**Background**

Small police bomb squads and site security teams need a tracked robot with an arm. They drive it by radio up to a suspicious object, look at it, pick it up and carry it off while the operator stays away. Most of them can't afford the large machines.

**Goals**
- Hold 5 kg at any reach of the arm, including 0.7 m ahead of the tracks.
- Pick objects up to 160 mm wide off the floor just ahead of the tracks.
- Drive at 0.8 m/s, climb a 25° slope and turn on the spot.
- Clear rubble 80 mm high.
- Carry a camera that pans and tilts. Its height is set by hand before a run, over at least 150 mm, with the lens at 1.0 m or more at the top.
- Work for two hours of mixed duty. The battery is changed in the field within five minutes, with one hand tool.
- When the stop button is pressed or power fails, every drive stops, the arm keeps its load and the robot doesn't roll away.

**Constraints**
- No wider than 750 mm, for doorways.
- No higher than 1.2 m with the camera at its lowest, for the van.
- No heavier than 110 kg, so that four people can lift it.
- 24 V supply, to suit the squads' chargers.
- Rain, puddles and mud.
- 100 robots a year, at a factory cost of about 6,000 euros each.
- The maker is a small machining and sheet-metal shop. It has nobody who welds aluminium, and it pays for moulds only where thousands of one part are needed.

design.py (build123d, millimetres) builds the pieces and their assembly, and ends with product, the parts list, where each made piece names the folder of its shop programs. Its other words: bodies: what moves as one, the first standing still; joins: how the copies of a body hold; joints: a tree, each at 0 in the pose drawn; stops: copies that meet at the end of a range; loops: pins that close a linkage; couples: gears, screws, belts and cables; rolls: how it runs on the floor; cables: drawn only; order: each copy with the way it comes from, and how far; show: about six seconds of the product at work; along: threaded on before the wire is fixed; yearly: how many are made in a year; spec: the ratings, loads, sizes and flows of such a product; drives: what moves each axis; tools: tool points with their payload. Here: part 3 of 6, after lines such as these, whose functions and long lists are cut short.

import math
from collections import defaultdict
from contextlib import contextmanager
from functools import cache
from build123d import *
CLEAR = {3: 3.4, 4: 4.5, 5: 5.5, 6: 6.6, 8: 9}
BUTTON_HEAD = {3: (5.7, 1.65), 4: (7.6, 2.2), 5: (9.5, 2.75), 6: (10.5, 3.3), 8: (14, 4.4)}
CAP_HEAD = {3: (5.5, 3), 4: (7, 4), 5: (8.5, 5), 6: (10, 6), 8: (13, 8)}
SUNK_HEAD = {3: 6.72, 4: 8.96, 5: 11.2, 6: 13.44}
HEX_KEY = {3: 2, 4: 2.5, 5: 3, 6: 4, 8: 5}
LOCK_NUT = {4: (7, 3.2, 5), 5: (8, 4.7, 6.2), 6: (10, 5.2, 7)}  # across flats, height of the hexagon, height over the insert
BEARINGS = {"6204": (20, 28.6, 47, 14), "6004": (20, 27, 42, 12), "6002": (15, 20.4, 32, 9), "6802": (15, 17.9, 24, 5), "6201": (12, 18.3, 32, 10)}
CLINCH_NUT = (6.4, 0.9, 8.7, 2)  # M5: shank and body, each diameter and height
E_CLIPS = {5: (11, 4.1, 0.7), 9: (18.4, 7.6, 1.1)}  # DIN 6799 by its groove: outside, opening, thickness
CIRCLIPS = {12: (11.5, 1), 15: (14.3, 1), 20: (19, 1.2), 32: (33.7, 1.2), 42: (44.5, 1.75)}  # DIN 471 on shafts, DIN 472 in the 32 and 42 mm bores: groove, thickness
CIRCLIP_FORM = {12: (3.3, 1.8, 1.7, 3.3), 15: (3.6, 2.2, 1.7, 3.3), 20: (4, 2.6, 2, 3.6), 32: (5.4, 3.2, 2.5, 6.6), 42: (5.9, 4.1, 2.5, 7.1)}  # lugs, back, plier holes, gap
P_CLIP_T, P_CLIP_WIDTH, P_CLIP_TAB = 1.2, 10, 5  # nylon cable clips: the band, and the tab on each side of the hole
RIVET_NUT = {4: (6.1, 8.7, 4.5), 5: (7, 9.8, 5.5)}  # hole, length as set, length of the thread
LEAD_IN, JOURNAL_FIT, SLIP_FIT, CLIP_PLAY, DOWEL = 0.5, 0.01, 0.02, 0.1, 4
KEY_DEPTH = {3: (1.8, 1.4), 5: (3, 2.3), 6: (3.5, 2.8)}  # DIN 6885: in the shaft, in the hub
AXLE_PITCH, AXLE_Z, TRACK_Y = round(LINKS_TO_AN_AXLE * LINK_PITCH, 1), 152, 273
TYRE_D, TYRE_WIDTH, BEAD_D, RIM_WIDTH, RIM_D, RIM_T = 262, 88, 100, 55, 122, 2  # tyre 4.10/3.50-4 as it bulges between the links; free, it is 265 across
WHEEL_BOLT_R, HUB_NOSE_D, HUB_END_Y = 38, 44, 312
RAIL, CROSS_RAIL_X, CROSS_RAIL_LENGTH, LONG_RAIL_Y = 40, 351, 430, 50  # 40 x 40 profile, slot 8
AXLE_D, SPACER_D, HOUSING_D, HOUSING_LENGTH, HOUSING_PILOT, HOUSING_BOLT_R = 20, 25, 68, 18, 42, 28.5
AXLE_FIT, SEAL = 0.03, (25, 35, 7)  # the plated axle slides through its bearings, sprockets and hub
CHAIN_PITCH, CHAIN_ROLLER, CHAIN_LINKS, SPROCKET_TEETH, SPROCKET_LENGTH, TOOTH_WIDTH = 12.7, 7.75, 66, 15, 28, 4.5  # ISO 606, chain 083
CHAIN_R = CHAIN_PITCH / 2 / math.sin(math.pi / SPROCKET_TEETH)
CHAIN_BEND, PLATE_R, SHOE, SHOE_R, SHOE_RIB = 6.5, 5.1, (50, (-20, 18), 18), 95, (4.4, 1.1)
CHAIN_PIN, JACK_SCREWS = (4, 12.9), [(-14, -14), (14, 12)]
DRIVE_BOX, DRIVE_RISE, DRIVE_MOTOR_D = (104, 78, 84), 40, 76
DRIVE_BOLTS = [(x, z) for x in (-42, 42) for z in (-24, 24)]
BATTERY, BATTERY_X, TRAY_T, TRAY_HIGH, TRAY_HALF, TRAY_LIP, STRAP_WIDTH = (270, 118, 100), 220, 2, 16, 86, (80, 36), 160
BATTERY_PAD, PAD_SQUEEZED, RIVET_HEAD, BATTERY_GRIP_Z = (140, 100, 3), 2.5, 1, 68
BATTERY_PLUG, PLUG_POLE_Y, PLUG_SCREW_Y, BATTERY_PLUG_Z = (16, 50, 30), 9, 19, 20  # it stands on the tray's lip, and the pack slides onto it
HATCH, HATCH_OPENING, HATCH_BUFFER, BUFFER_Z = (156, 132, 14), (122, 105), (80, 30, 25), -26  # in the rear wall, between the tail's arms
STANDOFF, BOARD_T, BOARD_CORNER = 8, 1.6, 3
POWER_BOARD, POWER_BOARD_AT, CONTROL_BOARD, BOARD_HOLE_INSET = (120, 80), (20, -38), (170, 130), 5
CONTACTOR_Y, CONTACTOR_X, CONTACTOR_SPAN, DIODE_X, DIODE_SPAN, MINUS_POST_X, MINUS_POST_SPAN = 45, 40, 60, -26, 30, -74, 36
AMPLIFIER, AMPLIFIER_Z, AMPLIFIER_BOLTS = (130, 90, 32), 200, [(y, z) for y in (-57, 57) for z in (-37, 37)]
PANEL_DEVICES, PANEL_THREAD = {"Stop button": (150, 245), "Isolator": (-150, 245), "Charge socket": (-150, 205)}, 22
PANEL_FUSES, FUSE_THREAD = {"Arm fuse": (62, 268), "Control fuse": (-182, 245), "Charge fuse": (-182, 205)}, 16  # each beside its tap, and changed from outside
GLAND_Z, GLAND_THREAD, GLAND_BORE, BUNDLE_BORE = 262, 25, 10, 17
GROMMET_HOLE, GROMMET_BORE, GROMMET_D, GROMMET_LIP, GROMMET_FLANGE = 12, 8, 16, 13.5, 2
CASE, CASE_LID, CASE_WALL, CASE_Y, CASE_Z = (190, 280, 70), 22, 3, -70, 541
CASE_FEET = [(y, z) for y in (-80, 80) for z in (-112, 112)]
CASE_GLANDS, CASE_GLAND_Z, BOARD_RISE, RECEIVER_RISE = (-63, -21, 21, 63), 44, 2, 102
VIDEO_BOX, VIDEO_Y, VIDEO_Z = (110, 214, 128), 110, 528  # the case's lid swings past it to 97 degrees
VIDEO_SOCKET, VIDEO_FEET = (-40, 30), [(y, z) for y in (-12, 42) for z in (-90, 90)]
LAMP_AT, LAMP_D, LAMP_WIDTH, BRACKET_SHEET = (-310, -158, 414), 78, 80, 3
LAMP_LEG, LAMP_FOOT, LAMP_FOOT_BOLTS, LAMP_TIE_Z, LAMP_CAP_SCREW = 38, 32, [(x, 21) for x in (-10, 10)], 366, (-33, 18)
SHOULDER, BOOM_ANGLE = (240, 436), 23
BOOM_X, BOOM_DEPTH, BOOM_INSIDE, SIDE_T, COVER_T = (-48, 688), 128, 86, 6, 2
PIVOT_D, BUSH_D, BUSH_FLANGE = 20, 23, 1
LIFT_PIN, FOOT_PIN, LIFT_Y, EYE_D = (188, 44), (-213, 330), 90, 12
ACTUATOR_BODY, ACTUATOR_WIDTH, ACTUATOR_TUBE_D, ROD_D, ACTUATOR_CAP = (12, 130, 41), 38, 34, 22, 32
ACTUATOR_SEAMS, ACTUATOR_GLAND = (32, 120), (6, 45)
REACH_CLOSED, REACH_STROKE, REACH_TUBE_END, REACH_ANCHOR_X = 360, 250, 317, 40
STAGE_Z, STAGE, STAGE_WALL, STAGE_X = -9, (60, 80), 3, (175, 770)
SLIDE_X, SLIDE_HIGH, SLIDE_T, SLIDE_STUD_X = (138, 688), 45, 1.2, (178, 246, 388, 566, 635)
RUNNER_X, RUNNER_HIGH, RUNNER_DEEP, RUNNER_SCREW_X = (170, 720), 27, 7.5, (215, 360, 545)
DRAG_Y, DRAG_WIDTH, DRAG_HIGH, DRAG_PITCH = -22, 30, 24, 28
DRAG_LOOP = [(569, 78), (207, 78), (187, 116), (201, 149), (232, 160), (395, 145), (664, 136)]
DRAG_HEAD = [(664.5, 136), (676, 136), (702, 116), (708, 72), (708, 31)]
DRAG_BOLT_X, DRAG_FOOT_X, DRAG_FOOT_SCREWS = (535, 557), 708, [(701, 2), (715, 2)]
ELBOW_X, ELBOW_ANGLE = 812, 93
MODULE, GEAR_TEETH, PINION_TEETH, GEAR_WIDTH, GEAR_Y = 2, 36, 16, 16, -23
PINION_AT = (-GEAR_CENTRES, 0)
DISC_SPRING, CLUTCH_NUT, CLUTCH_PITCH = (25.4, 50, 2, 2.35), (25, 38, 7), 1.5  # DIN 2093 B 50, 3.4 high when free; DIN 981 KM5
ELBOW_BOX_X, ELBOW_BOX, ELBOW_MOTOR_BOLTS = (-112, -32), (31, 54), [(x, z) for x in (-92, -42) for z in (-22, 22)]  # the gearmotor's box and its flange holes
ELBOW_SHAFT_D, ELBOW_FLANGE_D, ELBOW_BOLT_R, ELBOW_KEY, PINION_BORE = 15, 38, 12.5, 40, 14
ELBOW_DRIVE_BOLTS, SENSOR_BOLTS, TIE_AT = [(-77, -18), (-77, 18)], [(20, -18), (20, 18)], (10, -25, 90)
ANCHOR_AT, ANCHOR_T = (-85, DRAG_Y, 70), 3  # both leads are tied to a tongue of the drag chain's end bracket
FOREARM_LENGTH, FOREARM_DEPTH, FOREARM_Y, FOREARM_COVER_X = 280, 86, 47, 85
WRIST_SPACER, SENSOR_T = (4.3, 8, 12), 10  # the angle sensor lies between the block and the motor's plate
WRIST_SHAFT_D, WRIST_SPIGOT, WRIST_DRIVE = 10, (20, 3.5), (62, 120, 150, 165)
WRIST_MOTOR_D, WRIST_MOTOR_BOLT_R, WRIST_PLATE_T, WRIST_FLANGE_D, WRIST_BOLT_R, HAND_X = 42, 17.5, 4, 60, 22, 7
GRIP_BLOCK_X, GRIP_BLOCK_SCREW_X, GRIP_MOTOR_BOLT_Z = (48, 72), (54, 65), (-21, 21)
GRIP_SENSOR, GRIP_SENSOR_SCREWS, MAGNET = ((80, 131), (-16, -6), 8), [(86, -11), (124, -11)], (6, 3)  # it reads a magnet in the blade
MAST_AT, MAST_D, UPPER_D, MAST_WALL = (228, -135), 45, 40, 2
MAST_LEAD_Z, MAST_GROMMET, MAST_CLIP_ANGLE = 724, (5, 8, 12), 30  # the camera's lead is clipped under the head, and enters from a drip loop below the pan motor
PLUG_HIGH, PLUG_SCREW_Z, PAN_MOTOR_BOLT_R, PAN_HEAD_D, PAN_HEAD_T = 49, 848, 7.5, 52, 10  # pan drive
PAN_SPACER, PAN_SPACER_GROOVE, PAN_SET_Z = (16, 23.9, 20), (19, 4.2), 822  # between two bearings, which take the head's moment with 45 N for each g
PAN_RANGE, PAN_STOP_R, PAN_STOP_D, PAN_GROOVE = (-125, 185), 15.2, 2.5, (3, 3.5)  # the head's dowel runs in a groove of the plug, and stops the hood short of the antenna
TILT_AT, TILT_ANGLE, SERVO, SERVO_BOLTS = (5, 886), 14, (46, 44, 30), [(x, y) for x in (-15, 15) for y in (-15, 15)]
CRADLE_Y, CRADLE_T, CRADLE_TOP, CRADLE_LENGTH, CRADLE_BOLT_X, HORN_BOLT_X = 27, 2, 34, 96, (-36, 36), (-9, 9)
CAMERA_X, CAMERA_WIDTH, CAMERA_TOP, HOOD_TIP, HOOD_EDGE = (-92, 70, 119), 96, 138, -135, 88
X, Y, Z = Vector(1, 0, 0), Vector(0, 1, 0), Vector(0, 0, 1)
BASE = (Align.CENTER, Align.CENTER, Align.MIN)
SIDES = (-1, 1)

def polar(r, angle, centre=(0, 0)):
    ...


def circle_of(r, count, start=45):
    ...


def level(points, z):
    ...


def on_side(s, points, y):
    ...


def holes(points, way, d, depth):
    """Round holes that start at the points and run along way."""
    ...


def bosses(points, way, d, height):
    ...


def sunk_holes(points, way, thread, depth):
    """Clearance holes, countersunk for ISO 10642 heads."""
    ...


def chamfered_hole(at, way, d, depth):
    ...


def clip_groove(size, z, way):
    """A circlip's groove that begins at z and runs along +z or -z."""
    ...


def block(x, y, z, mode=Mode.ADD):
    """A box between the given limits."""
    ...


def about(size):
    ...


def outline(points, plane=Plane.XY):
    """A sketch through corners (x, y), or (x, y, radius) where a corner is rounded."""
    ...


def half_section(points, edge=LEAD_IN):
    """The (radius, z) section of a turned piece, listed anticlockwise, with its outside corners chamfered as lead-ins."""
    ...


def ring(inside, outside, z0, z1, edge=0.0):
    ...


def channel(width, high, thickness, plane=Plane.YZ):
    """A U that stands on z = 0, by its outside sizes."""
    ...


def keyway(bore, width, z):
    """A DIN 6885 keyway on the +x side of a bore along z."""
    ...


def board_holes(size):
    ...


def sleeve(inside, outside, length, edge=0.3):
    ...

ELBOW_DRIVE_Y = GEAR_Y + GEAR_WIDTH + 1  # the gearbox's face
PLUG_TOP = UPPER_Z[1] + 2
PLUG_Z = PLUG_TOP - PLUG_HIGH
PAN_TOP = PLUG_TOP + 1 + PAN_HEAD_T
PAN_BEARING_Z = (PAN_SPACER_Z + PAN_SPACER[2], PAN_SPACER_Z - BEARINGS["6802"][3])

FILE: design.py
@cache
def make_pan_head():
    r, low = (BEARINGS["6802"][0] + JOURNAL_FIT) / 2, PLUG_Z + 7
    with BuildPart() as head:
        revolve(half_section([(0, low), (r, low), (r, PLUG_TOP), (8.7, PLUG_TOP), (8.7, PLUG_TOP + 1), (PAN_HEAD_D / 2, PLUG_TOP + 1), (PAN_HEAD_D / 2, PAN_TOP), (0, PAN_TOP)], edge=0.4))
        chamfered_hole((0, 0, low), Z, 6, 10)
        clip_groove(15, PAN_BEARING_Z[1], -1)
        holes([(r, 0, PAN_SET_Z)], -X, 3, r)
        sunk_holes(level(SERVO_BOLTS, PLUG_TOP + 1), Z, 3, PAN_HEAD_T)
        holes([(-PAN_STOP_R, 0, PAN_TOP)], -Z, PAN_STOP_D, PAN_HEAD_T)
    return head.part


@cache
def make_camera_cradle():
    """Stands on its base here; on the robot it hangs under the camera, with its cheeks on the servo's horns."""
    half, deep = CRADLE_LENGTH / 2, CRADLE_TOP + 24
    with BuildPart() as cradle:
        extrude(channel(2 * (CRADLE_Y + CRADLE_T), deep, CRADLE_T), amount=half, both=True)
        extrude(outline([(-half, 0), (half, 0), (half, deep, 42), (-half, deep, 42)], Plane.XZ), amount=2 * CRADLE_Y, both=True, mode=Mode.INTERSECT)
        holes([(x, 0, 0) for x in CRADLE_BOLT_X], Z, CLEAR[5], CRADLE_T)
        holes([(0, -2 * CRADLE_Y, CRADLE_TOP)], Y, CLEAR[5], 4 * CRADLE_Y)
        holes([(x, -2 * CRADLE_Y, CRADLE_TOP) for x in HORN_BOLT_X], Y, CLEAR[3], 2 * CRADLE_Y)
    return cradle.part


# ======================================================================== Bought: standard parts
def hex_socket(thread, top, depth):
    with BuildSketch(Plane.XY.offset(top), mode=Mode.PRIVATE) as socket:
        RegularPolygon(HEX_KEY[thread] / 2, 6, major_radius=False)
    extrude(socket.sketch, amount=-depth, mode=Mode.SUBTRACT)


@cache
def make_screw(standard, thread, length):
    r, tip = thread / 2, min(0.12 * thread, 0.6)
    shank = [(0, -length), (r - tip, -length), (r, tip - length)]
    if standard == "ISO7380":
        d, top = BUTTON_HEAD[thread]
        head = [(r, 0), (d / 2, 0), (d / 2, 0.15 * top), (0.42 * d, 0.55 * top), (0.22 * d, top)]
    elif standard == "ISO4762":
        d, top = CAP_HEAD[thread]
        head = [(r, 0), (d / 2, 0), (d / 2, 0.9 * top), (0.45 * d, top)]
    elif standard == "ISO10642":
        head, top = [(r, r - SUNK_HEAD[thread] / 2), (SUNK_HEAD[thread] / 2, 0)], 0
    else:  # ISO4026
        head, top = [(r, 0)], 0
    with BuildPart() as screw:
        revolve(half_section(shank + head + [(0, top)], edge=0))
        if standard == "ISO4026":
            with BuildSketch():
                RegularPolygon(thread / 4, 6, major_radius=False)
            extrude(amount=-0.45 * thread, mode=Mode.SUBTRACT)
        else:
            hex_socket(thread, top, 0.55 * top or 0.4 * thread)
    return screw.part


@cache
def make_shoulder_screw(d, shoulder, thread, length):
    """The shoulder ends on z = 0, the thread points to -z."""
    top = shoulder + 0.6 * d
    with BuildPart() as screw:
        revolve(half_section([(0, -length), (thread / 2, -length), (thread / 2, 0), (d / 2, 0), (d / 2, shoulder), (d / 2 + 2, shoulder), (d / 2 + 2, top), (0, top)], edge=0.2))
        hex_socket(thread, top, 0.4 * d)
    return screw.part


def hexagon(flats, z0, z1):
    with BuildSketch(Plane.XY.offset(z0), mode=Mode.PRIVATE) as sketch:
        RegularPolygon(flats / 2, 6, major_radius=False)
    extrude(sketch.sketch, amount=z1 - z0)


@cache
def make_lock_nut(thread):
    flats, high, top = LOCK_NUT[thread]
    with BuildPart() as nut:
        hexagon(flats, 0, high)
        Cylinder(0.44 * flats, top, align=BASE)
        holes([(0, 0, 0)], Z, thread, top)
    return nut.part


@cache
def make_rivet_nut(thread):
    """Set in a sheet whose face is z = 0: M4 with a reduced head, M5 with a flat one. The fold behind the sheet is left off"""
    hole, length, tapped_length = RIVET_NUT[thread]
    r, neck = hole / 2, thread / 2 + 0.3
    head = [(r, -LEAD_IN), (r + LEAD_IN, 0), (neck, 0)] if thread == 4 else [(r, 0), (thread, 0), (thread, RIVET_HEAD), (neck, RIVET_HEAD)]
    with BuildPart() as nut:
        revolve(half_section([(thread / 2, -length), (r, -length)] + head + [(neck, tapped_length - length), (thread / 2, tapped_length - length)], edge=0))
    return nut.part


@cache
def make_clinch_nut():
    shank, sunk, body, high = CLINCH_NUT
    with BuildPart() as nut:
        bosses([(0, 0, 0)], -Z, shank, sunk)
        bosses([(0, 0, 0)], Z, body, high)
        holes([(0, 0, -sunk)], Z, 5, sunk + high)
    return nut.part


@cache
def make_dowel(d, length):
    with BuildPart() as dowel:
        revolve(half_section([(0, 0), (d / 2, 0), (d / 2, length), (0, length)], edge=0.1 * d))
    return dowel.part


@cache
def make_stud():
    """M4 x 15; its head is pressed flush into a sheet whose far face is z = 0."""
    with BuildPart() as stud:
        Cylinder(2, 15, align=BASE)
        chamfer(stud.edges().sort_by(Axis.Z)[-1], LEAD_IN)
    return stud.part


@cache
def make_washer(inside, outside, thickness):
    return sleeve(inside, outside, thickness, edge=0)


@cache
def make_standoff():
    with BuildPart() as post:
        hexagon(5.5, 0, STANDOFF)
        holes([(0, 0, 0)], Z, 3, STANDOFF)
    return post.part


@cache
def make_key(width, length):
    """DIN 6885 A; it lies along z with its underside on x = 0."""
    with BuildPart() as key:
        with BuildSketch(Plane.YZ):
            SlotOverall(length, width, rotation=90)
        extrude(amount=width)
    return key.part


@cache
def make_inner_ring(number):
    bore, middle, _, width = BEARINGS[number]
    return sleeve(bore, middle, width, edge=0)


@cache
def make_outer_ring(number):
    _, middle, outside, width = BEARINGS[number]
    return sleeve(middle + 0.1, outside, width)


@cache
def make_shaft_seal():
    inside, outside, width = SEAL
    with BuildPart() as seal:
        revolve(half_section([(inside / 2, 1), (inside / 2 + 1.5, 1), (inside / 2 + 1.5, 5), (outside / 2 - 1.5, 5), (outside / 2 - 1.5, 0), (outside / 2 + 0.05, 0), (outside / 2 + 0.05, width), (inside / 2 + 0.5, width)], edge=0))
    return seal.part


@cache
def make_shoulder_bush():
    with BuildPart() as bush:
        revolve(half_section([(PIVOT_D / 2 + 0.02, -11), (BUSH_D / 2 + 0.02, -11), (BUSH_D / 2 + 0.02, 0), (15, 0), (15, BUSH_FLANGE - 0.1), (PIVOT_D / 2 + 0.02, BUSH_FLANGE - 0.1)], edge=0.3))
    return bush.part


@cache
def make_clevis_pin(grip):
    """The head bears on z = 0; the clip's groove begins just past the grip."""
    r, z = EYE_D / 2 - 0.03, -grip - 0.2
    with BuildPart() as pin:
        revolve(half_section([(0, z - 3.5), (r, z - 3.5), (r, z - 1.15), (4.5, z - 1.15), (4.5, z), (r, z), (r, 0), (9, 0), (9, 3), (0, 3)], edge=0.3))
    return pin.part


@cache
def make_e_clip(groove):
    """Open toward +x."""
    outside, opening, thickness = E_CLIPS[groove]
    with BuildPart() as clip:
        revolve(ring(groove, outside, 0, thickness))
        block((0, outside), about(opening), (0, thickness), Mode.SUBTRACT)
    return clip.part


@cache
def make_shaft_circlip(size):
    (groove, thickness), (lug, back, hole, gap) = CIRCLIPS[size], CIRCLIP_FORM[size]
    inner, apart = groove / 2, gap / 2 + hole
    with BuildPart() as clip:
        with BuildSketch() as flat:
            with Locations((0, 0.2 * back)):
                Circle(inner + 0.8 * back)  # off centre: the ring thins toward its lugs
            with Locations(*[(s * apart, -0.6 * inner) for s in SIDES]):
                Rectangle(2 * hole, inner + lug, align=(Align.CENTER, Align.MAX))
            Circle(inner + lug, mode=Mode.INTERSECT)
            Circle(inner, mode=Mode.SUBTRACT)
            Rectangle(gap, inner + 2 * lug, align=(Align.CENTER, Align.MAX), mode=Mode.SUBTRACT)
            fillet(flat.vertices(), 0.15 * back)
            with Locations(*[(s * apart, -math.sqrt((inner + lug - hole) ** 2 - apart ** 2)) for s in SIDES]):
                Circle(hole / 2, mode=Mode.SUBTRACT)
        extrude(amount=thickness)
    return clip.part


@cache
def make_bore_circlip(size):
    (groove, thickness), (lug, back, hole, gap) = CIRCLIPS[size], CIRCLIP_FORM[size]
    outer = groove / 2
    reach = outer - lug + hole
    turn = math.degrees(math.asin((gap / 2 + hole) / reach))
    with BuildPart() as clip:
        with BuildSketch() as flat:
            Circle(outer + back)
            with Locations((0, -0.2 * back)):
                Circle(outer - 0.8 * back, mode=Mode.SUBTRACT)
            with Locations(Rot(0, 0, turn)), Locations((-gap / 4, -outer)):
                Rectangle(2 * hole + gap / 2, 2 * lug)
            mirror(about=Plane.YZ)
            Circle(outer, mode=Mode.INTERSECT)
            Rectangle(gap, 2 * outer, align=(Align.CENTER, Align.MAX), mode=Mode.SUBTRACT)
            fillet(flat.vertices(), 0.2 * back)
            with Locations(*[polar(reach, s * turn - 90) for s in SIDES]):
                Circle(hole / 2, mode=Mode.SUBTRACT)
        extrude(amount=thickness)
    return clip.part


@cache
def make_slot_nut():
    """For slot 8; its shoulders lie on z = 0 and the slot runs along x. A sprung ball holds it where it is put."""
    half = [(3.9, 1.2), (3.9, 0), (6.75, 0), (6.75, -4), (4.4, -6.4)]
    with BuildPart() as nut:
        extrude(outline(half + [(-y, z) for y, z in reversed(half)], Plane.YZ), amount=11, both=True)
        holes([(0, 0, 1.2)], -Z, 6, 8)
        with Locations((7, 0, -6.4)):
            Sphere(2.65)
    return nut.part


ANGLE_LEG, ANGLE_BOLT = 6, 24


@cache
def make_corner_bracket():
    """Die-cast bracket for 40 mm profile; its legs lie along x and z."""
    with BuildPart() as bracket:
        extrude(outline([(0, 0), (RAIL, 0), (RAIL, ANGLE_LEG), (ANGLE_LEG, RAIL), (0, RAIL)], Plane.XZ), amount=18, both=True)
        block((ANGLE_LEG, RAIL), about(29), (ANGLE_LEG, RAIL), Mode.SUBTRACT)
        holes([(ANGLE_BOLT, 0, 0)], Z, CLEAR[6], ANGLE_LEG)
        holes([(0, 0, ANGLE_BOLT)], X, CLEAR[6], ANGLE_LEG)
    return bracket.part


@cache
def make_gland(bore):
    """M25 x 1.5, with its seal closed on the cables; the thread points to -z."""
    with BuildPart() as gland:
        hexagon(30, 0, 5)
        revolve(half_section([(0, -8), (GLAND_THREAD / 2, -8), (GLAND_THREAD / 2, 7), (15, 7), (15, 20), (11, 26), (0, 26)]))
        holes([(0, 0, -8)], Z, bore, 34)
    return gland.part


@cache
def make_grommet(panel, lip=GROMMET_D):
    """The panel's outer face lies on z = 0; the lip is the flange that is pushed through."""
    r, groove, rim, top, low = GROMMET_BORE / 2, GROMMET_HOLE / 2, GROMMET_D / 2, GROMMET_FLANGE, -panel - GROMMET_FLANGE
    with BuildPart() as grommet:
        revolve(half_section([(r, low, 0.4), (lip / 2, low, 0.8), (lip / 2, -panel), (groove, -panel), (groove, 0), (rim, 0), (rim, top, 0.8), (r, top, 0.4)], edge=0))
    return grommet.part


@cache
def make_mast_grommet():
    """As it lies in the +y wall of the upper tube, whose axis is z."""
    bore, hole, rim = MAST_GROMMET
    inside = UPPER_D - 2 * MAST_WALL
    with BuildPart() as grommet:
        bosses([(0, 0, 0)], Y, rim, UPPER_D)
        revolve(ring(inside - 3, UPPER_D + 3, -rim, rim), mode=Mode.INTERSECT)
        revolve(ring(inside, UPPER_D, -rim, rim), mode=Mode.SUBTRACT)
        bosses([(0, inside / 2 - 1.2, 0)], Y, hole, MAST_WALL + 2)
        holes([(0, 0, 0)], Y, bore, UPPER_D)
    return grommet.part


def clip_eye(d):
    """Where a cable clip holds its lead, from its screw hole on the face that it lies on."""
    return Vector(-d / 2 - P_CLIP_T - P_CLIP_TAB, 0, d / 2 + P_CLIP_T)


@cache
def make_cable_clip(d, thread=4):
    """Closed round a lead that runs along y."""
    eye = clip_eye(d)
    with BuildPart() as clip:
        bosses([eye - Y * P_CLIP_WIDTH / 2], Y, d + 2 * P_CLIP_T, P_CLIP_WIDTH)
        block((eye.X, P_CLIP_TAB), about(P_CLIP_WIDTH), (0, 2 * P_CLIP_T))
        holes([eye - Y * P_CLIP_WIDTH / 2], Y, d, P_CLIP_WIDTH)
        holes([(0, 0, 0)], Z, CLEAR[thread], 2 * P_CLIP_T)
    return clip.part


@cache
def make_cable_mount():
    """A self-adhesive saddle for a cable tie."""
    with BuildPart() as mount:
        Box(20, 20, 2, align=BASE)
        Box(9, 9, 6, align=BASE)
        block(about(5), about(20), (2, 4), Mode.SUBTRACT)
    return mount.part

@cache
def make_cable_tie():
    """Closed round two 8 mm leads that lie side by side along y and run along z."""
    with BuildPart() as tie:
        with BuildSketch():
            SlotCenterToCenter(8, 10.4, rotation=90)
            SlotCenterToCenter(8, 8, rotation=90, mode=Mode.SUBTRACT)
        extrude(amount=1.8, both=True)
        block((4, 9), about(6.4), about(6.2))
    return tie.part


@cache
def make_anchor_tie():
    """Closed round the same two leads and the tongue under them."""
    with BuildPart() as tie:
        for grow, mode in ((1.2, Mode.ADD), (0, Mode.SUBTRACT)):
            half = [(-4 - ANCHOR_T - grow, 8 + grow, 0.5 + grow), (4 + grow, 8 + grow, 4 + grow)]
            extrude(outline(half + [(x, -y, r) for x, y, r in reversed(half)]), amount=1.8, both=True, mode=mode)
        block((4, 9), about(6.4), about(6.2))
    return tie.part


# ======================================================================== Bought: running gear
@cache
def make_tyre():
    """Tyre and inner tube as one wall"""
    r, w, bead, rim = TYRE_D / 2, TYRE_WIDTH / 2, BEAD_D / 2, RIM_WIDTH / 2
    with BuildPart() as tyre:
        with BuildSketch(Plane.XZ):
            with BuildLine():
                for s in SIDES:
                    Polyline((bead + 12, s * (rim - 8)), (bead, s * (rim - 8)), (bead, s * rim), (RIM_D / 2 + 0.5, s * rim), (RIM_D / 2 + 0.5, s * (rim + 4)))
                    wall = ThreePointArc((RIM_D / 2 + 0.5, s * (rim + 4)), (r - 38, s * w), (r - 8, s * (w - 11)))
                    ThreePointArc((bead + 12, s * (rim - 8)), (r - 38, s * (w - 7)), (r - 18, s * (w - 16)))
                ThreePointArc((r - 8, 11 - w), (r, 0), (r - 8, w - 11))
                ThreePointArc((r - 18, 16 - w), (r - 12, 0), (r - 18, w - 16))
            make_face()
        revolve()
        for rib in (wall @ 0.25, wall @ 0.7):  # rings on both walls
            with Locations(*[(0, 0, s * rib.Y) for s in SIDES]):
                Torus(rib.X, 0.8)
        for s in SIDES:  # tread: two grooves round it and notches in both shoulders
            revolve(ring(TYRE_D - 8, TYRE_D + 2, s * 11 - 1.5, s * 11 + 1.5), mode=Mode.SUBTRACT)
            with PolarLocations(r, 26), Locations(Location((0, 0, s * (w - 9)), (0, -s * 35, 0))):
                Box(18, 3, 30, mode=Mode.SUBTRACT)
    return tyre.part


@cache
def make_wheel_rim():
    """Two pressed halves, back to back."""
    bead, rim = BEAD_D / 2, RIM_WIDTH / 2
    half = [(HUB_NOSE_D / 2 + 0.1, RIM_T), (bead - RIM_T, RIM_T, 2.5), (bead - RIM_T, rim + RIM_T, 2), (RIM_D / 2, rim + RIM_T), (RIM_D / 2, rim), (bead, rim)]
    with BuildPart() as piece:
        revolve(outline(half + [(p[0], -p[1], *p[2:]) for p in reversed(half)], Plane.XZ))
        holes(level(circle_of(WHEEL_BOLT_R, 4), -RIM_T), Z, CLEAR[6], 2 * RIM_T)
        holes([(bead - 2, 0, 13)], X, 7, 4)
        bosses([(bead - 9, 0, 13)], X, 8, 8)  # valve
        bosses([(bead - 8, 0, 10)], Z, 7, 22)
    return piece.part


@cache
def make_sprocket():
    """With a tooth gap and the keyway on +x and the teeth at the upper end."""
    seat, low = 0.51 * CHAIN_ROLLER, SPROCKET_LENGTH - TOOTH_WIDTH
    with BuildPart() as sprocket:
        with BuildSketch(Plane.XY.offset(low)):
            Circle(33.1)
            with PolarLocations(CHAIN_R, SPROCKET_TEETH):
                Circle(seat, mode=Mode.SUBTRACT)
                Polygon((-1.4, -3.7), (4, -6), (4, 6), (-1.4, 3.7), align=None, mode=Mode.SUBTRACT)
        extrude(amount=TOOTH_WIDTH)
        Cylinder(17, low, align=BASE)
        holes([(0, 0, 0)], Z, AXLE_D, SPROCKET_LENGTH)
        keyway(AXLE_D, 6, (0, SPROCKET_LENGTH))
    return sprocket.part


CHAIN_RUN = AXLE_PITCH / CHAIN_PITCH  # pitches between two axles
CHAIN_PHASE = (math.ceil(CHAIN_RUN) - CHAIN_RUN) * 360 / SPROCKET_TEETH
CHAIN_LEAVES = polar(CHAIN_R, CHAIN_BEND - 90)  # where the lower run leaves its sprocket
CHAIN_SLOPE = (AXLE_PITCH / 2 - (CHAIN_R + SHOE_R + PLATE_R) * math.sin(math.radians(CHAIN_BEND))) / math.cos(math.radians(CHAIN_BEND))  # from there to the shoe
SHOE_CENTRE = polar(SHOE_R + PLATE_R, CHAIN_BEND - 90, polar(CHAIN_SLOPE, CHAIN_BEND, CHAIN_LEAVES))


@cache
def make_roller_chain():
    """A closed loop from a sprocket at the origin to one at +x; its lower run passes over the shoe."""
    tooth = 360 / SPROCKET_TEETH
    wrap, crown = (180 + CHAIN_BEND) / tooth, (SHOE_R + PLATE_R) * math.radians(CHAIN_BEND)

    def pin(k):
        if k < CHAIN_RUN:
            return k * CHAIN_PITCH, CHAIN_R
        if k < CHAIN_RUN + wrap:
            return polar(CHAIN_R, 90 - (k - CHAIN_RUN) * tooth, (AXLE_PITCH, 0))
        if k > CHAIN_LINKS - wrap:
            return polar(CHAIN_R, 90 + (CHAIN_LINKS - k) * tooth)
        along = (CHAIN_SLOPE + crown) * (CHAIN_LINKS + CHAIN_RUN - 2 * k) / (CHAIN_LINKS - CHAIN_RUN - 2 * wrap)  # from the shoe's middle
        if abs(along) < crown:
            return polar(SHOE_R + PLATE_R, 90 - CHAIN_BEND * along / crown, SHOE_CENTRE)
        x, y = polar(CHAIN_SLOPE + crown - abs(along), CHAIN_BEND, CHAIN_LEAVES)
        return x if along < 0 else AXLE_PITCH - x, y

    pins = [pin(k) for k in range(CHAIN_LINKS)]
    with BuildPart() as chain:
        with BuildSketch(mode=Mode.PRIVATE) as plates:
            with Locations(*[Location(a, math.degrees(math.atan2(b[1] - a[1], b[0] - a[0]))) for a, b in zip(pins, pins[1:] + pins[:1])]):
                Rectangle(CHAIN_PITCH, 8, align=(Align.MIN, Align.CENTER))
                Circle(PLATE_R)
        for z in (-5, 2.5):
            extrude(plates.sketch.moved(Pos(0, 0, z)), amount=2.5, dir=Z)
        bosses(level(pins, -2.5), Z, CHAIN_ROLLER, 5)
        bosses(level(pins, -CHAIN_PIN[1] / 2), Z, *CHAIN_PIN)
    return chain.part


@cache
def make_drive_case():
    """Right-angle gearbox on the axle (z), with motor, brake and encoder toward -x"""
    length, width, high = DRIVE_BOX
    with BuildPart() as case:
        extrude(outline([(-length / 2, -high / 2, 8), (length / 2, -high / 2, 8), (length / 2, 78, 25), (-length / 2, 78)]), amount=width / 2, both=True)
        for d, end in ((DRIVE_MOTOR_D, 138), (68, 176), (48, 196)):
            bosses([(-length / 2, DRIVE_RISE, 0)], -X, d, end)
        Cylinder(16.05, width, mode=Mode.SUBTRACT)
        Cylinder(20.05, 10.1, mode=Mode.SUBTRACT)
        for s in SIDES:
            holes(level(DRIVE_BOLTS, s * width / 2), -s * Z, 6, 16)
    return case.part


@cache
def make_drive_output():
    with BuildPart() as output:
        revolve(ring(AXLE_D, 32, *about(DRIVE_BOX[1])))
        revolve(ring(AXLE_D, 40, *about(10)))
        keyway(AXLE_D, 6, about(DRIVE_BOX[1]))
    return output.part


# ======================================================================== Bought: actuators (x from the rear eye), slides and drag chain
NUT_HOME, NUT_LENGTH, ACTUATOR_BORE = 25, 10, 28


@cache
def make_actuator_body():
    x0, x1, motor = ACTUATOR_BODY
    with BuildPart() as body:
        with BuildSketch(Plane.YZ.offset(x0)):
            with Locations((0, motor / 2)):
                SlotCenterToCenter(motor, ACTUATOR_WIDTH, rotation=90)
        extrude(amount=x1 - x0)
        fillet(body.faces().sort_by(Axis.X)[-1].edges(), 2)
        for x in ACTUATOR_SEAMS:  # between the gear cover, the motor's case and its end cap
            with BuildSketch(Plane.YZ.offset(x)):
                with Locations((0, motor / 2)):
                    SlotCenterToCenter(motor, ACTUATOR_WIDTH + 1, rotation=90)
                    SlotCenterToCenter(motor, ACTUATOR_WIDTH - 1.2, rotation=90, mode=Mode.SUBTRACT)
            extrude(amount=0.8, mode=Mode.SUBTRACT)
        bosses([(ACTUATOR_GLAND[0], 0, ACTUATOR_GLAND[1])], X, 11, x0)
        extrude(outline([(x0, -11), (x0, 11), (-11, 11, 10.5), (-11, -11, 10.5)], Plane.XZ), amount=10, both=True)
        holes([(0, -10, 0)], Y, EYE_D, 20)
        holes([(NUT_HOME, 0, 0)], X, ACTUATOR_BORE, x1)
    return body.part


def along_x(inside, outside, x0, x1):
    with BuildPart() as piece:
        bosses([(x0, 0, 0)], X, outside, x1 - x0)
        holes([(x0, 0, 0)], X, inside, x1 - x0)
    return piece.part


@cache
def make_actuator_tube(end):
    return along_x(ACTUATOR_BORE, ACTUATOR_TUBE_D, ACTUATOR_BODY[1], end - ACTUATOR_CAP)


@cache
def make_actuator_cap(end):
    return along_x(ROD_D + 0.1, ACTUATOR_TUBE_D + 2, end - ACTUATOR_CAP, end)


@cache
def make_actuator_rod(closed):
    """Its origin is the eye; the screw's nut at the far end meets the body and the cap."""
    tail = NUT_HOME - closed
    with BuildPart() as rod:
        bosses([(tail, 0, 0)], X, ROD_D, 12 - tail)
        chamfer(rod.faces().sort_by(Axis.X)[-1].edges(), 2)
        bosses([(tail, 0, 0)], X, ACTUATOR_BORE - 0.1, NUT_LENGTH)
        holes([(0, -ROD_D / 2, 0)], Y, EYE_D, ROD_D)
    return rod.part


def slide_member(x, face, deep, high):
    """A channel of sheet whose back lies at y = face, and which opens toward +y or -y by the sign of deep."""
    block(x, (face, face + deep), about(high))
    block(x, (face + math.copysign(SLIDE_T, deep), face + deep), about(high - 2 * SLIDE_T), Mode.SUBTRACT)


@cache
def make_slide_channel():
    """The fixed rail of a telescopic slide on the +y side of the inner boom's axis; its middle member and balls are drawn as one with it"""
    face, middle = BOOM_INSIDE / 2, STAGE[0] / 2 + RUNNER_DEEP + 2
    with BuildPart() as rail_:
        slide_member(SLIDE_X, face, -10, SLIDE_HIGH)
        slide_member(SLIDE_X, middle, -7, RUNNER_HIGH + 0.1 + 2 * SLIDE_T)
        block(SLIDE_X, (middle - SLIDE_T, middle), about(SLIDE_HIGH))
        holes([(x, face, 0) for x in SLIDE_STUD_X], -Y, 4, SLIDE_T)
        holes([(x, face - SLIDE_T, 0) for x in SLIDE_STUD_X], -Y, 10, 6)  # access holes
        holes([(x, face, 0) for x in RUNNER_SCREW_X], -Y, 10, 6)
    return rail_.part


@cache
def make_slide_runner():
    face = STAGE[0] / 2
    with BuildPart() as runner:
        slide_member(RUNNER_X, face, RUNNER_DEEP, RUNNER_HIGH)
        holes([(x, face, 0) for x in RUNNER_SCREW_X], Y, CLEAR[4], SLIDE_T)
        holes([(x, face, 0) for x in SLIDE_STUD_X], Y, 10, SLIDE_T)  # access holes
    return runner.part


def band(path, high):
    """A strip of even height along a path in xz, with mitred corners."""
    points = [Vector(p) for p in path]
    normals = [(b - a).normalized().cross(Z) for a, b in zip(points, points[1:])]
    mitres = [(m + n) / (1 + m.dot(n)) for m, n in zip(normals[:1] + normals, normals + normals[-1:])]
    sides = [[tuple(p + m * s * high / 2)[:2] for p, m in zip(points, mitres)] for s in SIDES]
    return outline(sides[0] + sides[1][::-1], Plane.XZ)


def drag_links(path, plain=0):
    """Hollow links along a path: an eye on each side plate, a gap between each two cross bars."""
    extrude(band(path, DRAG_HIGH), amount=DRAG_WIDTH / 2, both=True)
    links = []
    for a, b in zip(path, path[1:]):
        count = round(math.dist(a, b) / DRAG_PITCH)
        way = Vector(b[0] - a[0], 0, b[1] - a[1])
        links += [Location(Plane(Vector(a[0], 0, a[1]) + way * (k + 0.5) / count, x_dir=way, z_dir=Y)) for k in range(count)]
    with Locations(*links):
        Cylinder(DRAG_HIGH / 2 - 2, DRAG_WIDTH + 1.6)
    with Locations(*links[plain:]):
        Box(10, DRAG_HIGH + 1, DRAG_WIDTH - 6, mode=Mode.SUBTRACT)
    extrude(band(path, DRAG_HIGH - 4), amount=DRAG_WIDTH / 2 - 2, both=True, mode=Mode.SUBTRACT)


@cache
def make_drag_chain_loop():
    with BuildPart() as loop:
        drag_links(DRAG_LOOP, plain=2)
        x, z = DRAG_LOOP[0]
        block((DRAG_BOLT_X[0] - 8, x), about(DRAG_WIDTH - 2), (z - 11, z + 11))  # end bracket with its plug
        holes([(x, 0, BOOM_DEPTH / 2 + COVER_T) for x in DRAG_BOLT_X], Z, 4, 10)
    return loop.part


@cache
def make_drag_chain_end():
    # The links that roll off the loop as the boom runs out are drawn inside its upper run
    (x, z), floor = DRAG_HEAD[0], DRAG_HEAD[-1][1]
    with BuildPart() as end:
        drag_links(DRAG_HEAD, plain=3)
        block((x - REACH_STROKE - 6, x + 4), about(DRAG_WIDTH - 4.4), (z - 0.8, z + 9.8))
        block((x, x + 4), about(DRAG_WIDTH), (z - 11, z + 11))
        block((x - REACH_STROKE - 6, x + 4), about(DRAG_WIDTH - 7), (z + 0.2, z + 8.8), Mode.SUBTRACT)
        block((DRAG_FOOT_X - 12, DRAG_FOOT_X + 12), (DRAG_WIDTH / 2 - 1, 8 - DRAG_Y), (floor, floor + 3))
        holes([(u, y - DRAG_Y, floor) for u, y in DRAG_FOOT_SCREWS], Z, CLEAR[3], 3)
        block((DRAG_FOOT_X, DRAG_FOOT_X + 14), about(DRAG_WIDTH - 4), (floor + 16, floor + 42), Mode.SUBTRACT)
        block((DRAG_FOOT_X - 11, DRAG_FOOT_X), about(DRAG_WIDTH - 2), (floor + 16, floor + 40))  # plug
        tongue, under = ELBOW_X + ANCHOR_AT[0], STAGE_Z + ANCHOR_AT[2] - 4
        for reach, width in (((DRAG_FOOT_X, tongue - 3), DRAG_WIDTH - 2), ((tongue - 3, tongue + 3), 15), ((tongue + 3, tongue + 6), 20)):  # the ties' tongue
            block(reach, about(width), (under - ANCHOR_T, under))
    return end.part


# ======================================================================== Bought: the arm's small drives
def keyed_output(d, length, key, stub):
    """An output shaft along z from the gearbox's face, with its key on +x and its journal behind."""
    with BuildPart() as output:
        bosses([(0, 0, -stub)], Z, d, stub + length)
        bosses([(0, 0, -stub)], Z, d + 4, stub / 2)
        if key:
            block((0, d / 2 + KEY_DEPTH[key][1] - 0.3), about(key), (4, length - 1))
        else:
            block((d / 2 - 0.5, d), about(d), (2, length), Mode.SUBTRACT)
    return output.part


def output_seat(at, way, d, stub):
    """The room in a gearbox for keyed_output."""
    holes([at], way, d + 0.1, stub + 0.05)
    holes([Vector(at) + way * (stub / 2 - 0.05)], way, d + 4.1, stub / 2 + 0.1)


@cache
def make_elbow_drive_case():
    (x0, x1), (deep, high) = ELBOW_BOX_X, ELBOW_BOX
    with BuildPart() as case:
        with BuildSketch(Plane.XZ.offset(-ELBOW_DRIVE_Y)):
            with Locations(((x0 + x1) / 2, 0)):
                RectangleRounded(x1 - x0, high, 6)
        extrude(amount=deep, dir=Y)
        for d, length in ((42, 55), (40, 120)):
            bosses([(x0, 5, 13)], -X, d, length)
        holes(on_side(1, ELBOW_MOTOR_BOLTS, ELBOW_DRIVE_Y), Y, 4, 12)
        output_seat((PINION_AT[0], ELBOW_DRIVE_Y, PINION_AT[1]), Y, PINION_BORE, 20)
    return case.part


@cache
def make_elbow_drive_output():
    return keyed_output(PINION_BORE + 0.03, GEAR_WIDTH + 1, 5, 20)


@cache
def make_disc_spring():
    """As fitted: its rim lies on z = 0."""
    inside, outside, thickness, high = DISC_SPRING
    with BuildPart() as spring:
        revolve(half_section([(inside / 2, high - thickness), (outside / 2, 0), (outside / 2, thickness), (inside / 2, high)], edge=0))
    return spring.part


@cache
def make_clutch_nut():
    thread, outside, high = CLUTCH_NUT
    with BuildPart() as nut:
        revolve(ring(thread, outside, 0, high))
        with PolarLocations(outside / 2, 4):
            Box(4, 5, high, align=BASE, mode=Mode.SUBTRACT)
    return nut.part


@cache
def make_grip_sensor():
    x, y, high = GRIP_SENSOR
    with BuildPart() as sensor:
        block(x, y, (-high, 0))
        holes(level(GRIP_SENSOR_SCREWS, 0), -Z, CLEAR[3], high)
    return sensor.part


@cache
def make_magnet():
    with BuildPart() as magnet:
        Cylinder(MAGNET[0] / 2, MAGNET[1], align=BASE)
    return magnet.part


@cache
def make_sensor_case():
    with BuildPart() as case:
        extrude(outline([(-12, -12), (16, -24, 5), (25, -22, 3), (25, 22, 3), (16, 24, 5), (-12, 12)]), amount=SENSOR_T, dir=Z)
        Cylinder(18, SENSOR_T, align=BASE)
        holes([(0, 0, 0)], Z, 24.1, SENSOR_T)
        holes(level(SENSOR_BOLTS, 0), Z, 3, SENSOR_T)
    return case.part


@cache
def make_sensor_rotor():
    return sleeve(20.05, 24, SENSOR_T)


def planetary_case(d, lengths, bolts, thread, shaft):
    """Gearbox, motor, brake if it has one, and encoder behind the face at z = 0."""
    with BuildPart() as case:
        for k, length in enumerate(lengths):
            bosses([(0, 0, 0)], -Z, d - 2 * k, length)
        holes(level(bolts, 0), -Z, thread, 8)
        output_seat((0, 0, 0), -Z, shaft, 12)
    return case.part


@cache
def make_wrist_drive_case():
    return planetary_case(WRIST_MOTOR_D, WRIST_DRIVE, circle_of(WRIST_MOTOR_BOLT_R, 4, 0), 3, WRIST_SHAFT_D)


@cache
def make_wrist_drive_output():
    return keyed_output(WRIST_SHAFT_D - SLIP_FIT, 30, 3, 12)


@cache
def make_pan_drive_case():
    return planetary_case(25, (30, 62, 72), [(0, s * PAN_MOTOR_BOLT_R) for s in SIDES], 3, 6)


@cache
def make_pan_drive_output():
    return keyed_output(6 - SLIP_FIT, 16, 0, 12)


@cache
def make_grip_drive_case():
    face = GRIP_BLOCK_X[0]
    with BuildPart() as case:
        extrude(outline([(-22, -28, 4), (36, -28, 6), (36, 28, 6), (-22, 28, 4)], Plane.YZ.offset(face)), amount=34, dir=-X)
        for d, length in ((31, 40), (29, 50), (11, 53)):  # motor, encoder and end bearing
            bosses([(face - 17, -20, -11)], -Y, d, length)
        holes([(face, 0, z) for z in GRIP_MOTOR_BOLT_Z], -X, 4, 9)
        output_seat((face, 0, 0), -X, 8, 12)
    return case.part


@cache
def make_grip_drive_output():
    return keyed_output(8 - SLIP_FIT, 8.5, 0, 12)


@cache
def make_tilt_servo_case():
    length, width, high = SERVO
    with BuildPart() as case:
        x0, x1 = TILT_AT[0] - 26, TILT_AT[0] - 26 + length
        extrude(outline([(x0, PAN_TOP), (x1, PAN_TOP), (x1, PAN_TOP + high, 5), (x0, PAN_TOP + high, 5)], Plane.XZ), amount=width / 2, both=True)
        holes([(TILT_AT[0], -width / 2, TILT_AT[1])], Y, 12.1, width)
        holes(level(SERVO_BOLTS, PAN_TOP), Z, 3, 8)
    return case.part


@cache
def make_tilt_servo_horn():
    inner = SERVO[1] / 2 + 0.1
    with BuildPart() as horn:
        bosses([(0, -CRADLE_Y, 0)], Y, 12, 2 * CRADLE_Y)
        for s in SIDES:
            bosses([(0, s * inner, 0)], s * Y, 26, CRADLE_Y - inner)
            holes([(0, s * CRADLE_Y, 0)], -s * Y, 5, 11)
        holes([(x, CRADLE_Y, 0) for x in HORN_BOLT_X], -Y, 3, CRADLE_Y - inner)
    return horn.part


# ======================================================================== Bought: camera, lamp, rear boxes and electrics
def camera_section(grow, x, low=CRADLE_TOP):
    w, top = CAMERA_WIDTH / 2 - 2 + grow, CAMERA_TOP - 6 + grow
    return outline([(-w, low, 25 + grow), (w, low, 25 + grow), (w, top, 40 + grow), (-w, top, 40 + grow)], Plane.YZ.offset(x))


WINDOW_Z, CAMERA_GLAND, SERVO_LEAD = 84, (102, -16, 46), (60, 10)


@cache
def make_camera_housing():
    front, seam, rear = CAMERA_X
    w = CAMERA_WIDTH / 2 - 2
    with BuildPart() as housing:
        extrude(camera_section(5, seam, CRADLE_TOP - 2), amount=rear - seam, dir=X)
        extrude(outline([(seam, 30), (seam + 18, 30), (seam + 18, 66), (rear, 70, 3), (rear, 86, 4), (seam + 26, CAMERA_TOP, 14), (seam, CAMERA_TOP)], Plane.XZ), amount=w + 6, both=True, mode=Mode.INTERSECT)
        extrude(camera_section(0, front + 12), amount=seam - front - 12, dir=X)
        extrude(camera_section(1.5, front, CRADLE_TOP - 2), amount=12, dir=X)
        extrude(camera_section(-3, front + 4, CRADLE_TOP + 8), amount=seam - front, dir=X, mode=Mode.SUBTRACT)
        block((front, front + 4), about(56), (WINDOW_Z - 26, WINDOW_Z + 26), Mode.SUBTRACT)
        bosses([(front + 12, w + 1, HOOD_EDGE - 6)], X, 9, seam - front - 12)  # hinge
        block((-16, -2), (-w - 7, 2 - w), (56, 70))  # latch and its bail
        for x in (-18, 0):
            block((x - 1, x + 1), (-w - 3, 1 - w), (62, HOOD_EDGE - 1))
        x, y, z = CAMERA_GLAND
        for s in SIDES:
            bosses([(x, s * y, z)], Z, 19, 26)
        holes([(x, y, z)], Z, 6, 10)
        holes([(x, y, z + 10)], Z, 12, 20)
        holes([(*SERVO_LEAD, CRADLE_TOP)], Z, 3.5, 9)
        holes([(seam, y, z + 27)], X, 14, x - seam + 3)
        holes([(x, 0, CRADLE_TOP) for x in CRADLE_BOLT_X], Z, 5, 8)
    return housing.part


@cache
def make_camera_hood():
    w, seam = CAMERA_WIDTH / 2, CAMERA_X[1]
    with BuildPart() as hood:
        extrude(camera_section(5.5, HOOD_TIP), amount=seam - HOOD_TIP, dir=X)
        extrude(camera_section(3.5, HOOD_TIP), amount=seam - HOOD_TIP, dir=X, mode=Mode.SUBTRACT)
        for s in SIDES:
            block((CAMERA_X[0] + 13, seam), (s * (w - 2), s * (w + 2)), (HOOD_EDGE, HOOD_EDGE + 3))
        extrude(outline([(HOOD_TIP + 24, HOOD_EDGE), (seam, HOOD_EDGE), (seam, CAMERA_TOP), (HOOD_TIP, CAMERA_TOP)], Plane.XZ), amount=w + 6, both=True, mode=Mode.INTERSECT)
    return hood.part


@cache
def make_camera_window():
    with BuildPart() as window:
        block((CAMERA_X[0] + 1, CAMERA_X[0] + 4), about(56), (WINDOW_Z - 26, WINDOW_Z + 26))
    return window.part


@cache
def make_camera_module():
    with BuildPart() as module:
        block((-55, 35), about(50), (WINDOW_Z - 27, WINDOW_Z + 27))
        block((-25, 25), about(30), (CRADLE_TOP + 8, WINDOW_Z))
        bosses([(-55, 0, WINDOW_Z)], -X, 42, 28)
    return module.part


LAMP_FACE = -28


@cache
def make_lamp_body():
    """An extruded, finned body between two end caps; it shines toward -x."""
    r, w = LAMP_D / 2, LAMP_WIDTH / 2
    with BuildPart() as lamp:
        with BuildSketch(Plane.XZ):
            Circle(r)
            with PolarLocations(r, 12, start_angle=-110, angular_range=240):
                Rectangle(20, 6, mode=Mode.SUBTRACT)
        extrude(amount=w - 4, both=True)
        for s in SIDES:
            bosses([(0, s * w, 0)], -s * Y, LAMP_D - 14, 4)
        block((-r, LAMP_FACE), about(LAMP_WIDTH), about(LAMP_D), Mode.SUBTRACT)
        extrude(outline([(LAMP_FACE + 4, 4), (LAMP_FACE + 4, 28), (-r - 2, 24, 5), (-r - 2, 14, 4)], Plane.XZ), amount=w, both=True)
        block((-r - 2, LAMP_FACE), about(LAMP_WIDTH - 8), (0, 22), Mode.SUBTRACT)
        for s in SIDES:
            holes([(0, s * w, 0)], -s * Y, 5, 10)
            holes(on_side(s, [LAMP_CAP_SCREW], w), -s * Y, 3, 4)
    return lamp.part


@cache
def make_lamp_lens():
    with BuildPart() as lens:
        block((LAMP_FACE - 3, LAMP_FACE), about(LAMP_WIDTH - 10), about(42))
    return lens.part


LATCH_Y, LATCH_RIB, LATCH_PIN = (-72, 68), 13, (-CASE[0] / 2 - 3.5, CASE[2] + 9)
CONTROL_POSTS = [(x, y + BOARD_RISE) for x, y in board_holes(CONTROL_BOARD)]


def case_shell(z0, z1, grow=0, mode=Mode.ADD):
    with BuildSketch(Plane.XY.offset(z0), mode=Mode.PRIVATE) as plan:
        RectangleRounded(CASE[0] + 2 * grow, CASE[1] + 2 * grow, 14 + grow)
    extrude(plan.sketch, amount=z1 - z0, mode=mode)


@cache
def make_case_base():
    """Its back lies on z = 0; the glands are in the -y wall and the latches on -x."""
    width, high, deep = CASE
    with BuildPart() as base:
        case_shell(0, deep)
        case_shell(deep - 6, deep, 3)
        for z in (10, 20):
            case_shell(z, z + 4, 2)
        case_shell(CASE_WALL, deep, -CASE_WALL, Mode.SUBTRACT)
        bosses(level(CASE_FEET, -4), Z, 14, 14)
        holes(level(CASE_FEET, -4), Z, 5, 11)
        bosses(level(CONTROL_POSTS, 0), Z, 7, CASE_WALL + STANDOFF)
        holes(level(CONTROL_POSTS, CASE_WALL + STANDOFF), -Z, 3, STANDOFF)
        holes([(x, -high / 2, CASE_GLAND_Z) for x in CASE_GLANDS], Y, GLAND_THREAD + 0.3, CASE_WALL)
        for y in LATCH_Y:
            for u in (-LATCH_RIB, LATCH_RIB):
                block((-width / 2 - 7, -width / 2), (y + u - 2, y + u + 2), (deep - 36, deep))
            block((-width / 2 - 3, -width / 2), (y - 11, y + 11), (deep - 26, deep - 22))
    return base.part


@cache
def make_case_lid():
    width, _, deep = CASE
    top = deep + CASE_LID
    with BuildPart() as lid:
        case_shell(deep, top)
        fillet(lid.faces().sort_by(Axis.Z)[-1].edges(), 6)
        case_shell(deep, deep + 6, 3)
        case_shell(deep, top - CASE_WALL, -CASE_WALL, Mode.SUBTRACT)
        for y in LATCH_Y:
            x = -width / 2
            latch = [(x, deep + 12), (x - 6, deep + 12, 3), (x - 6, deep - 31, 2), (x - 3, deep - 31), (x - 2.2, deep - 26), (x - 3.1, deep - 26), (x - 3.1, deep + 3), (x, deep + 3)]
            extrude(outline(latch, Plane.XZ.offset(-y)), amount=10.5, both=True)
            for u in (-LATCH_RIB, LATCH_RIB):
                block((x - 7, x), (y + u - 2, y + u + 2), (deep, deep + 14))
            holes([(LATCH_PIN[0], y - 20, LATCH_PIN[1])], Y, 3, 40)
            bosses([(width / 2 + 5, y - 20, deep + 4)], Y, 8, 40)  # hinge
    return lid.part


@cache
def make_latch_pin():
    half = LATCH_RIB + 2
    with BuildPart() as pin:
        revolve(half_section([(0, -half - 2), (2.8, -half - 2), (2.8, -half), (1.5, -half), (1.5, half), (2.8, half), (2.8, half + 2), (0, half + 2)]))
    return pin.part


@cache
def make_video_box():
    width, high, deep = VIDEO_BOX
    with BuildPart() as box:
        extrude(outline([(x * width / 2, z * deep, 5) for x, z in ((-1, 0), (1, 0), (1, 1), (-1, 1))], Plane.XZ), amount=high / 2, both=True)
        for s in SIDES:  # the seams of its two halves and of the end plates
            block((s * (width / 2 - 0.8), s * width), about(high), (deep - 22, deep - 21), Mode.SUBTRACT)
            block((width / 2 - 0.8, width), (s * (high / 2 - 4), s * (high / 2 - 3)), (0, deep), Mode.SUBTRACT)
        bosses(level(VIDEO_FEET, -4), Z, 14, 4)
        holes(level(VIDEO_FEET, -4), Z, 5, 11)
        extrude(outline([(x, z, 7) for x, z in ((-18, 36), (14, 36), (14, 72), (-18, 72))], Plane.XZ.offset(-high / 2)), amount=105, dir=Y)  # block antenna
        bosses([(VIDEO_SOCKET[0], -high / 2, VIDEO_SOCKET[1])], -Y, 16, 12)  # socket
    return box.part


@cache
def make_antenna():
    with BuildPart() as antenna:
        revolve(half_section([(0, -12), (4, -12), (4, 0), (15, 0), (15, 7), (5, 18), (3.5, 40), (3.5, 84), (1.2, 86), (1.2, 140), (3, 142), (3, 250), (1.2, 252), (1.2, 280), (2.5, 282), (2.5, 294), (0, 294)], edge=0))
    return antenna.part


@cache
def make_receiver():
    with BuildPart() as receiver:
        Box(80, 46, 18, align=BASE)
        bosses([(40, 0, 9)], X, 8, 9)
    return receiver.part


@cache
def make_battery():
    with BuildPart() as battery:
        Box(*BATTERY, align=BASE)
        fillet(battery.edges(), 4)
        end, z = BATTERY[0] / 2, BATTERY_GRIP_Z
        for s in SIDES:  # the socket, in its front end
            chamfered_hole((-end, s * PLUG_POLE_Y, BATTERY_PLUG_Z), X, 8, 14)
        block((end, end + 12), (-46, -32), (z - 18, z + 18))  # toward the hatch: the main fuse's cap and a grip
        block((end, end + 14), (30, 46), (z - 22, z + 22))
        block((end, end + 9), (30, 46), (z - 16, z + 16), Mode.SUBTRACT)
    return battery.part


@cache
def make_battery_plug():
    """Its poles point to +x from its face on x = 0, and its leads leave upward."""
    with BuildPart() as plug:
        Box(*BATTERY_PLUG, align=(Align.MAX, Align.CENTER, Align.CENTER))
        fillet(plug.edges().filter_by(Axis.X), 3)
        bosses([(0, s * PLUG_POLE_Y, 0) for s in SIDES], X, 8, 12)
        chamfer(plug.edges().group_by(Axis.X)[-1], 1.5)
        holes([(-BATTERY_PLUG[0], s * PLUG_SCREW_Y, 0) for s in SIDES], X, 4, 10)
    return plug.part


@cache
def make_hatch_buffer():
    with BuildPart() as buffer:
        Box(*HATCH_BUFFER, align=(Align.CENTER, Align.CENTER, Align.MAX))
    return buffer.part


@cache
def make_battery_pad():
    with BuildPart() as pad:
        Box(*BATTERY_PAD, align=(Align.CENTER, Align.CENTER, Align.MAX))
    return pad.part


@cache
def make_amplifier():
    width, high, deep = AMPLIFIER
    with BuildPart() as amplifier:
        Box(width, high, 10, align=BASE)
        Box(width - 30, high - 20, deep, align=BASE)
        block(about(80), (high / 2 - 10, high / 2), (0, 24))  # terminal strip
        holes(level(AMPLIFIER_BOLTS, 0), Z, 4, 10)
    return amplifier.part


def footed(span, width):
    """A base with two screw holes, span apart along x."""
    with BuildSketch(mode=Mode.PRIVATE) as base:
        SlotCenterToCenter(span, width)
    extrude(base.sketch, amount=4)
    holes([(s * span / 2, 0, 0) for s in SIDES], Z, CLEAR[4], 4)


@cache
def make_contactor():
    with BuildPart() as contactor:
        footed(CONTACTOR_SPAN, 14)
        Cylinder(22, 38, align=BASE)
        bosses([(0, s * 11, 38) for s in SIDES], Z, 8, 8)
    return contactor.part


@cache
def make_bypass_diode():
    """An SOT-227 module; the shelf cools it."""
    with BuildPart() as diode:
        footed(DIODE_SPAN, 10)
        Box(20, 25, 9, align=BASE)
        bosses([(0, s * 7, 9) for s in SIDES], Z, 7, 3)
    return diode.part


@cache
def make_minus_post():
    with BuildPart() as post:
        footed(MINUS_POST_SPAN, 14)
        Cylinder(11, 18, align=BASE)
        Cylinder(4, 28, align=BASE)
    return post.part


PANEL_DEPTH = 34


def panel_device(head, thread=PANEL_THREAD):
    """The threaded barrel with its contacts lies behind z = 0, the head before it."""
    r = thread / 2
    revolve(half_section([(0, -PANEL_DEPTH), (r - 2, -PANEL_DEPTH), (r - 2, -16), (r, -16), (r, 0)] + head))


@cache
def make_fuse_holder():
    with BuildPart() as holder:
        panel_device([(10.5, 0), (10.5, 4), (8, 4), (8, 16), (0, 16)], FUSE_THREAD)
    return holder.part


@cache
def make_stop_button():
    with BuildPart() as button:
        panel_device([(15, 0), (15, 10), (9, 10), (9, 18), (20, 18), (20, 28, 6), (0, 28)])
    return button.part


@cache
def make_isolator():
    with BuildPart() as switch:
        panel_device([(16, 0), (16, 10), (0, 10)])
        block(about(8), about(32), (10, 24))
    return switch.part


@cache
def make_charge_socket():
    with BuildPart() as socket:
        panel_device([(14, 0), (14, 14), (0, 14)])
    return socket.part


@cache
def make_thin_nut(thread):
    with BuildPart() as nut:
        hexagon(thread + 5, 0, 4.5)
        holes([(0, 0, 0)], Z, thread, 4.5)
    return nut.part


# ======================================================================== Places, in the order of assembly
HULL = Location()
BOOM = Pos(SHOULDER[0], 0, SHOULDER[1]) * Rot(0, 0, 180) * Rot(0, -BOOM_ANGLE, 0)
INNER = BOOM * Pos(0, 0, STAGE_Z)
ELBOW = INNER * Pos(ELBOW_X, 0, 0)
FOREARM = ELBOW * Rot(0, ELBOW_ANGLE, 0)
HAND = FOREARM * Pos(FOREARM_LENGTH, 0, 0)
MAST = Pos(*MAST_AT, 0)
CAMERA = MAST * Pos(TILT_AT[0], 0, TILT_AT[1]) * Rot(0, -TILT_ANGLE, 0)
HAND_OF = {-1: "left", 1: "right"}

# Screws without a lock nut are set with thread locker; the hull's seams and its outside screws are set in sealant. Neither is listed as a join

places, bodies, joins, stages = defaultdict(list), defaultdict(list, hull=[]), [], [[]]
joints, loops, couples, drives, stops, fasteners = [], [], [], [], [], {}


def point(frame, p):
    return [round(v, 3) for v in (frame * Pos(*Vector(p))).position]


def way_in(frame, v):
    return [round(c, 5) for c in (frame * Pos(*Vector(v))).position - frame.position]


def facing(origin, z, x=None):
    return Location(Plane(origin, x_dir=x, z_dir=z))


def upright(y):
    """Stands a plate up in xz, with its underside at y and its thickness toward -y."""
    return Pos(0, y, 0) * Rot(90, 0, 0)


def across(x, y=0, z=0):
    """Stands a plate up in yz, with its underside at x and its thickness toward +x."""
    return facing((x, y, z), X, Y)


def fit(piece, place, body="hull"):
    places[piece].append(place)
    bodies[body].append(f"{piece}-{len(places[piece])}")
    return bodies[body][-1]


def step(copies, way=None, travel=0, **more):
    """One step of the assembly: the copies come from that way, unless they are given a path."""
    stages[-1].append({"put": list(copies), **({"from": [round(c, 5) for c in Vector(way)], "travel": travel} if way is not None and "path" not in more else {}), **more})
    return copies
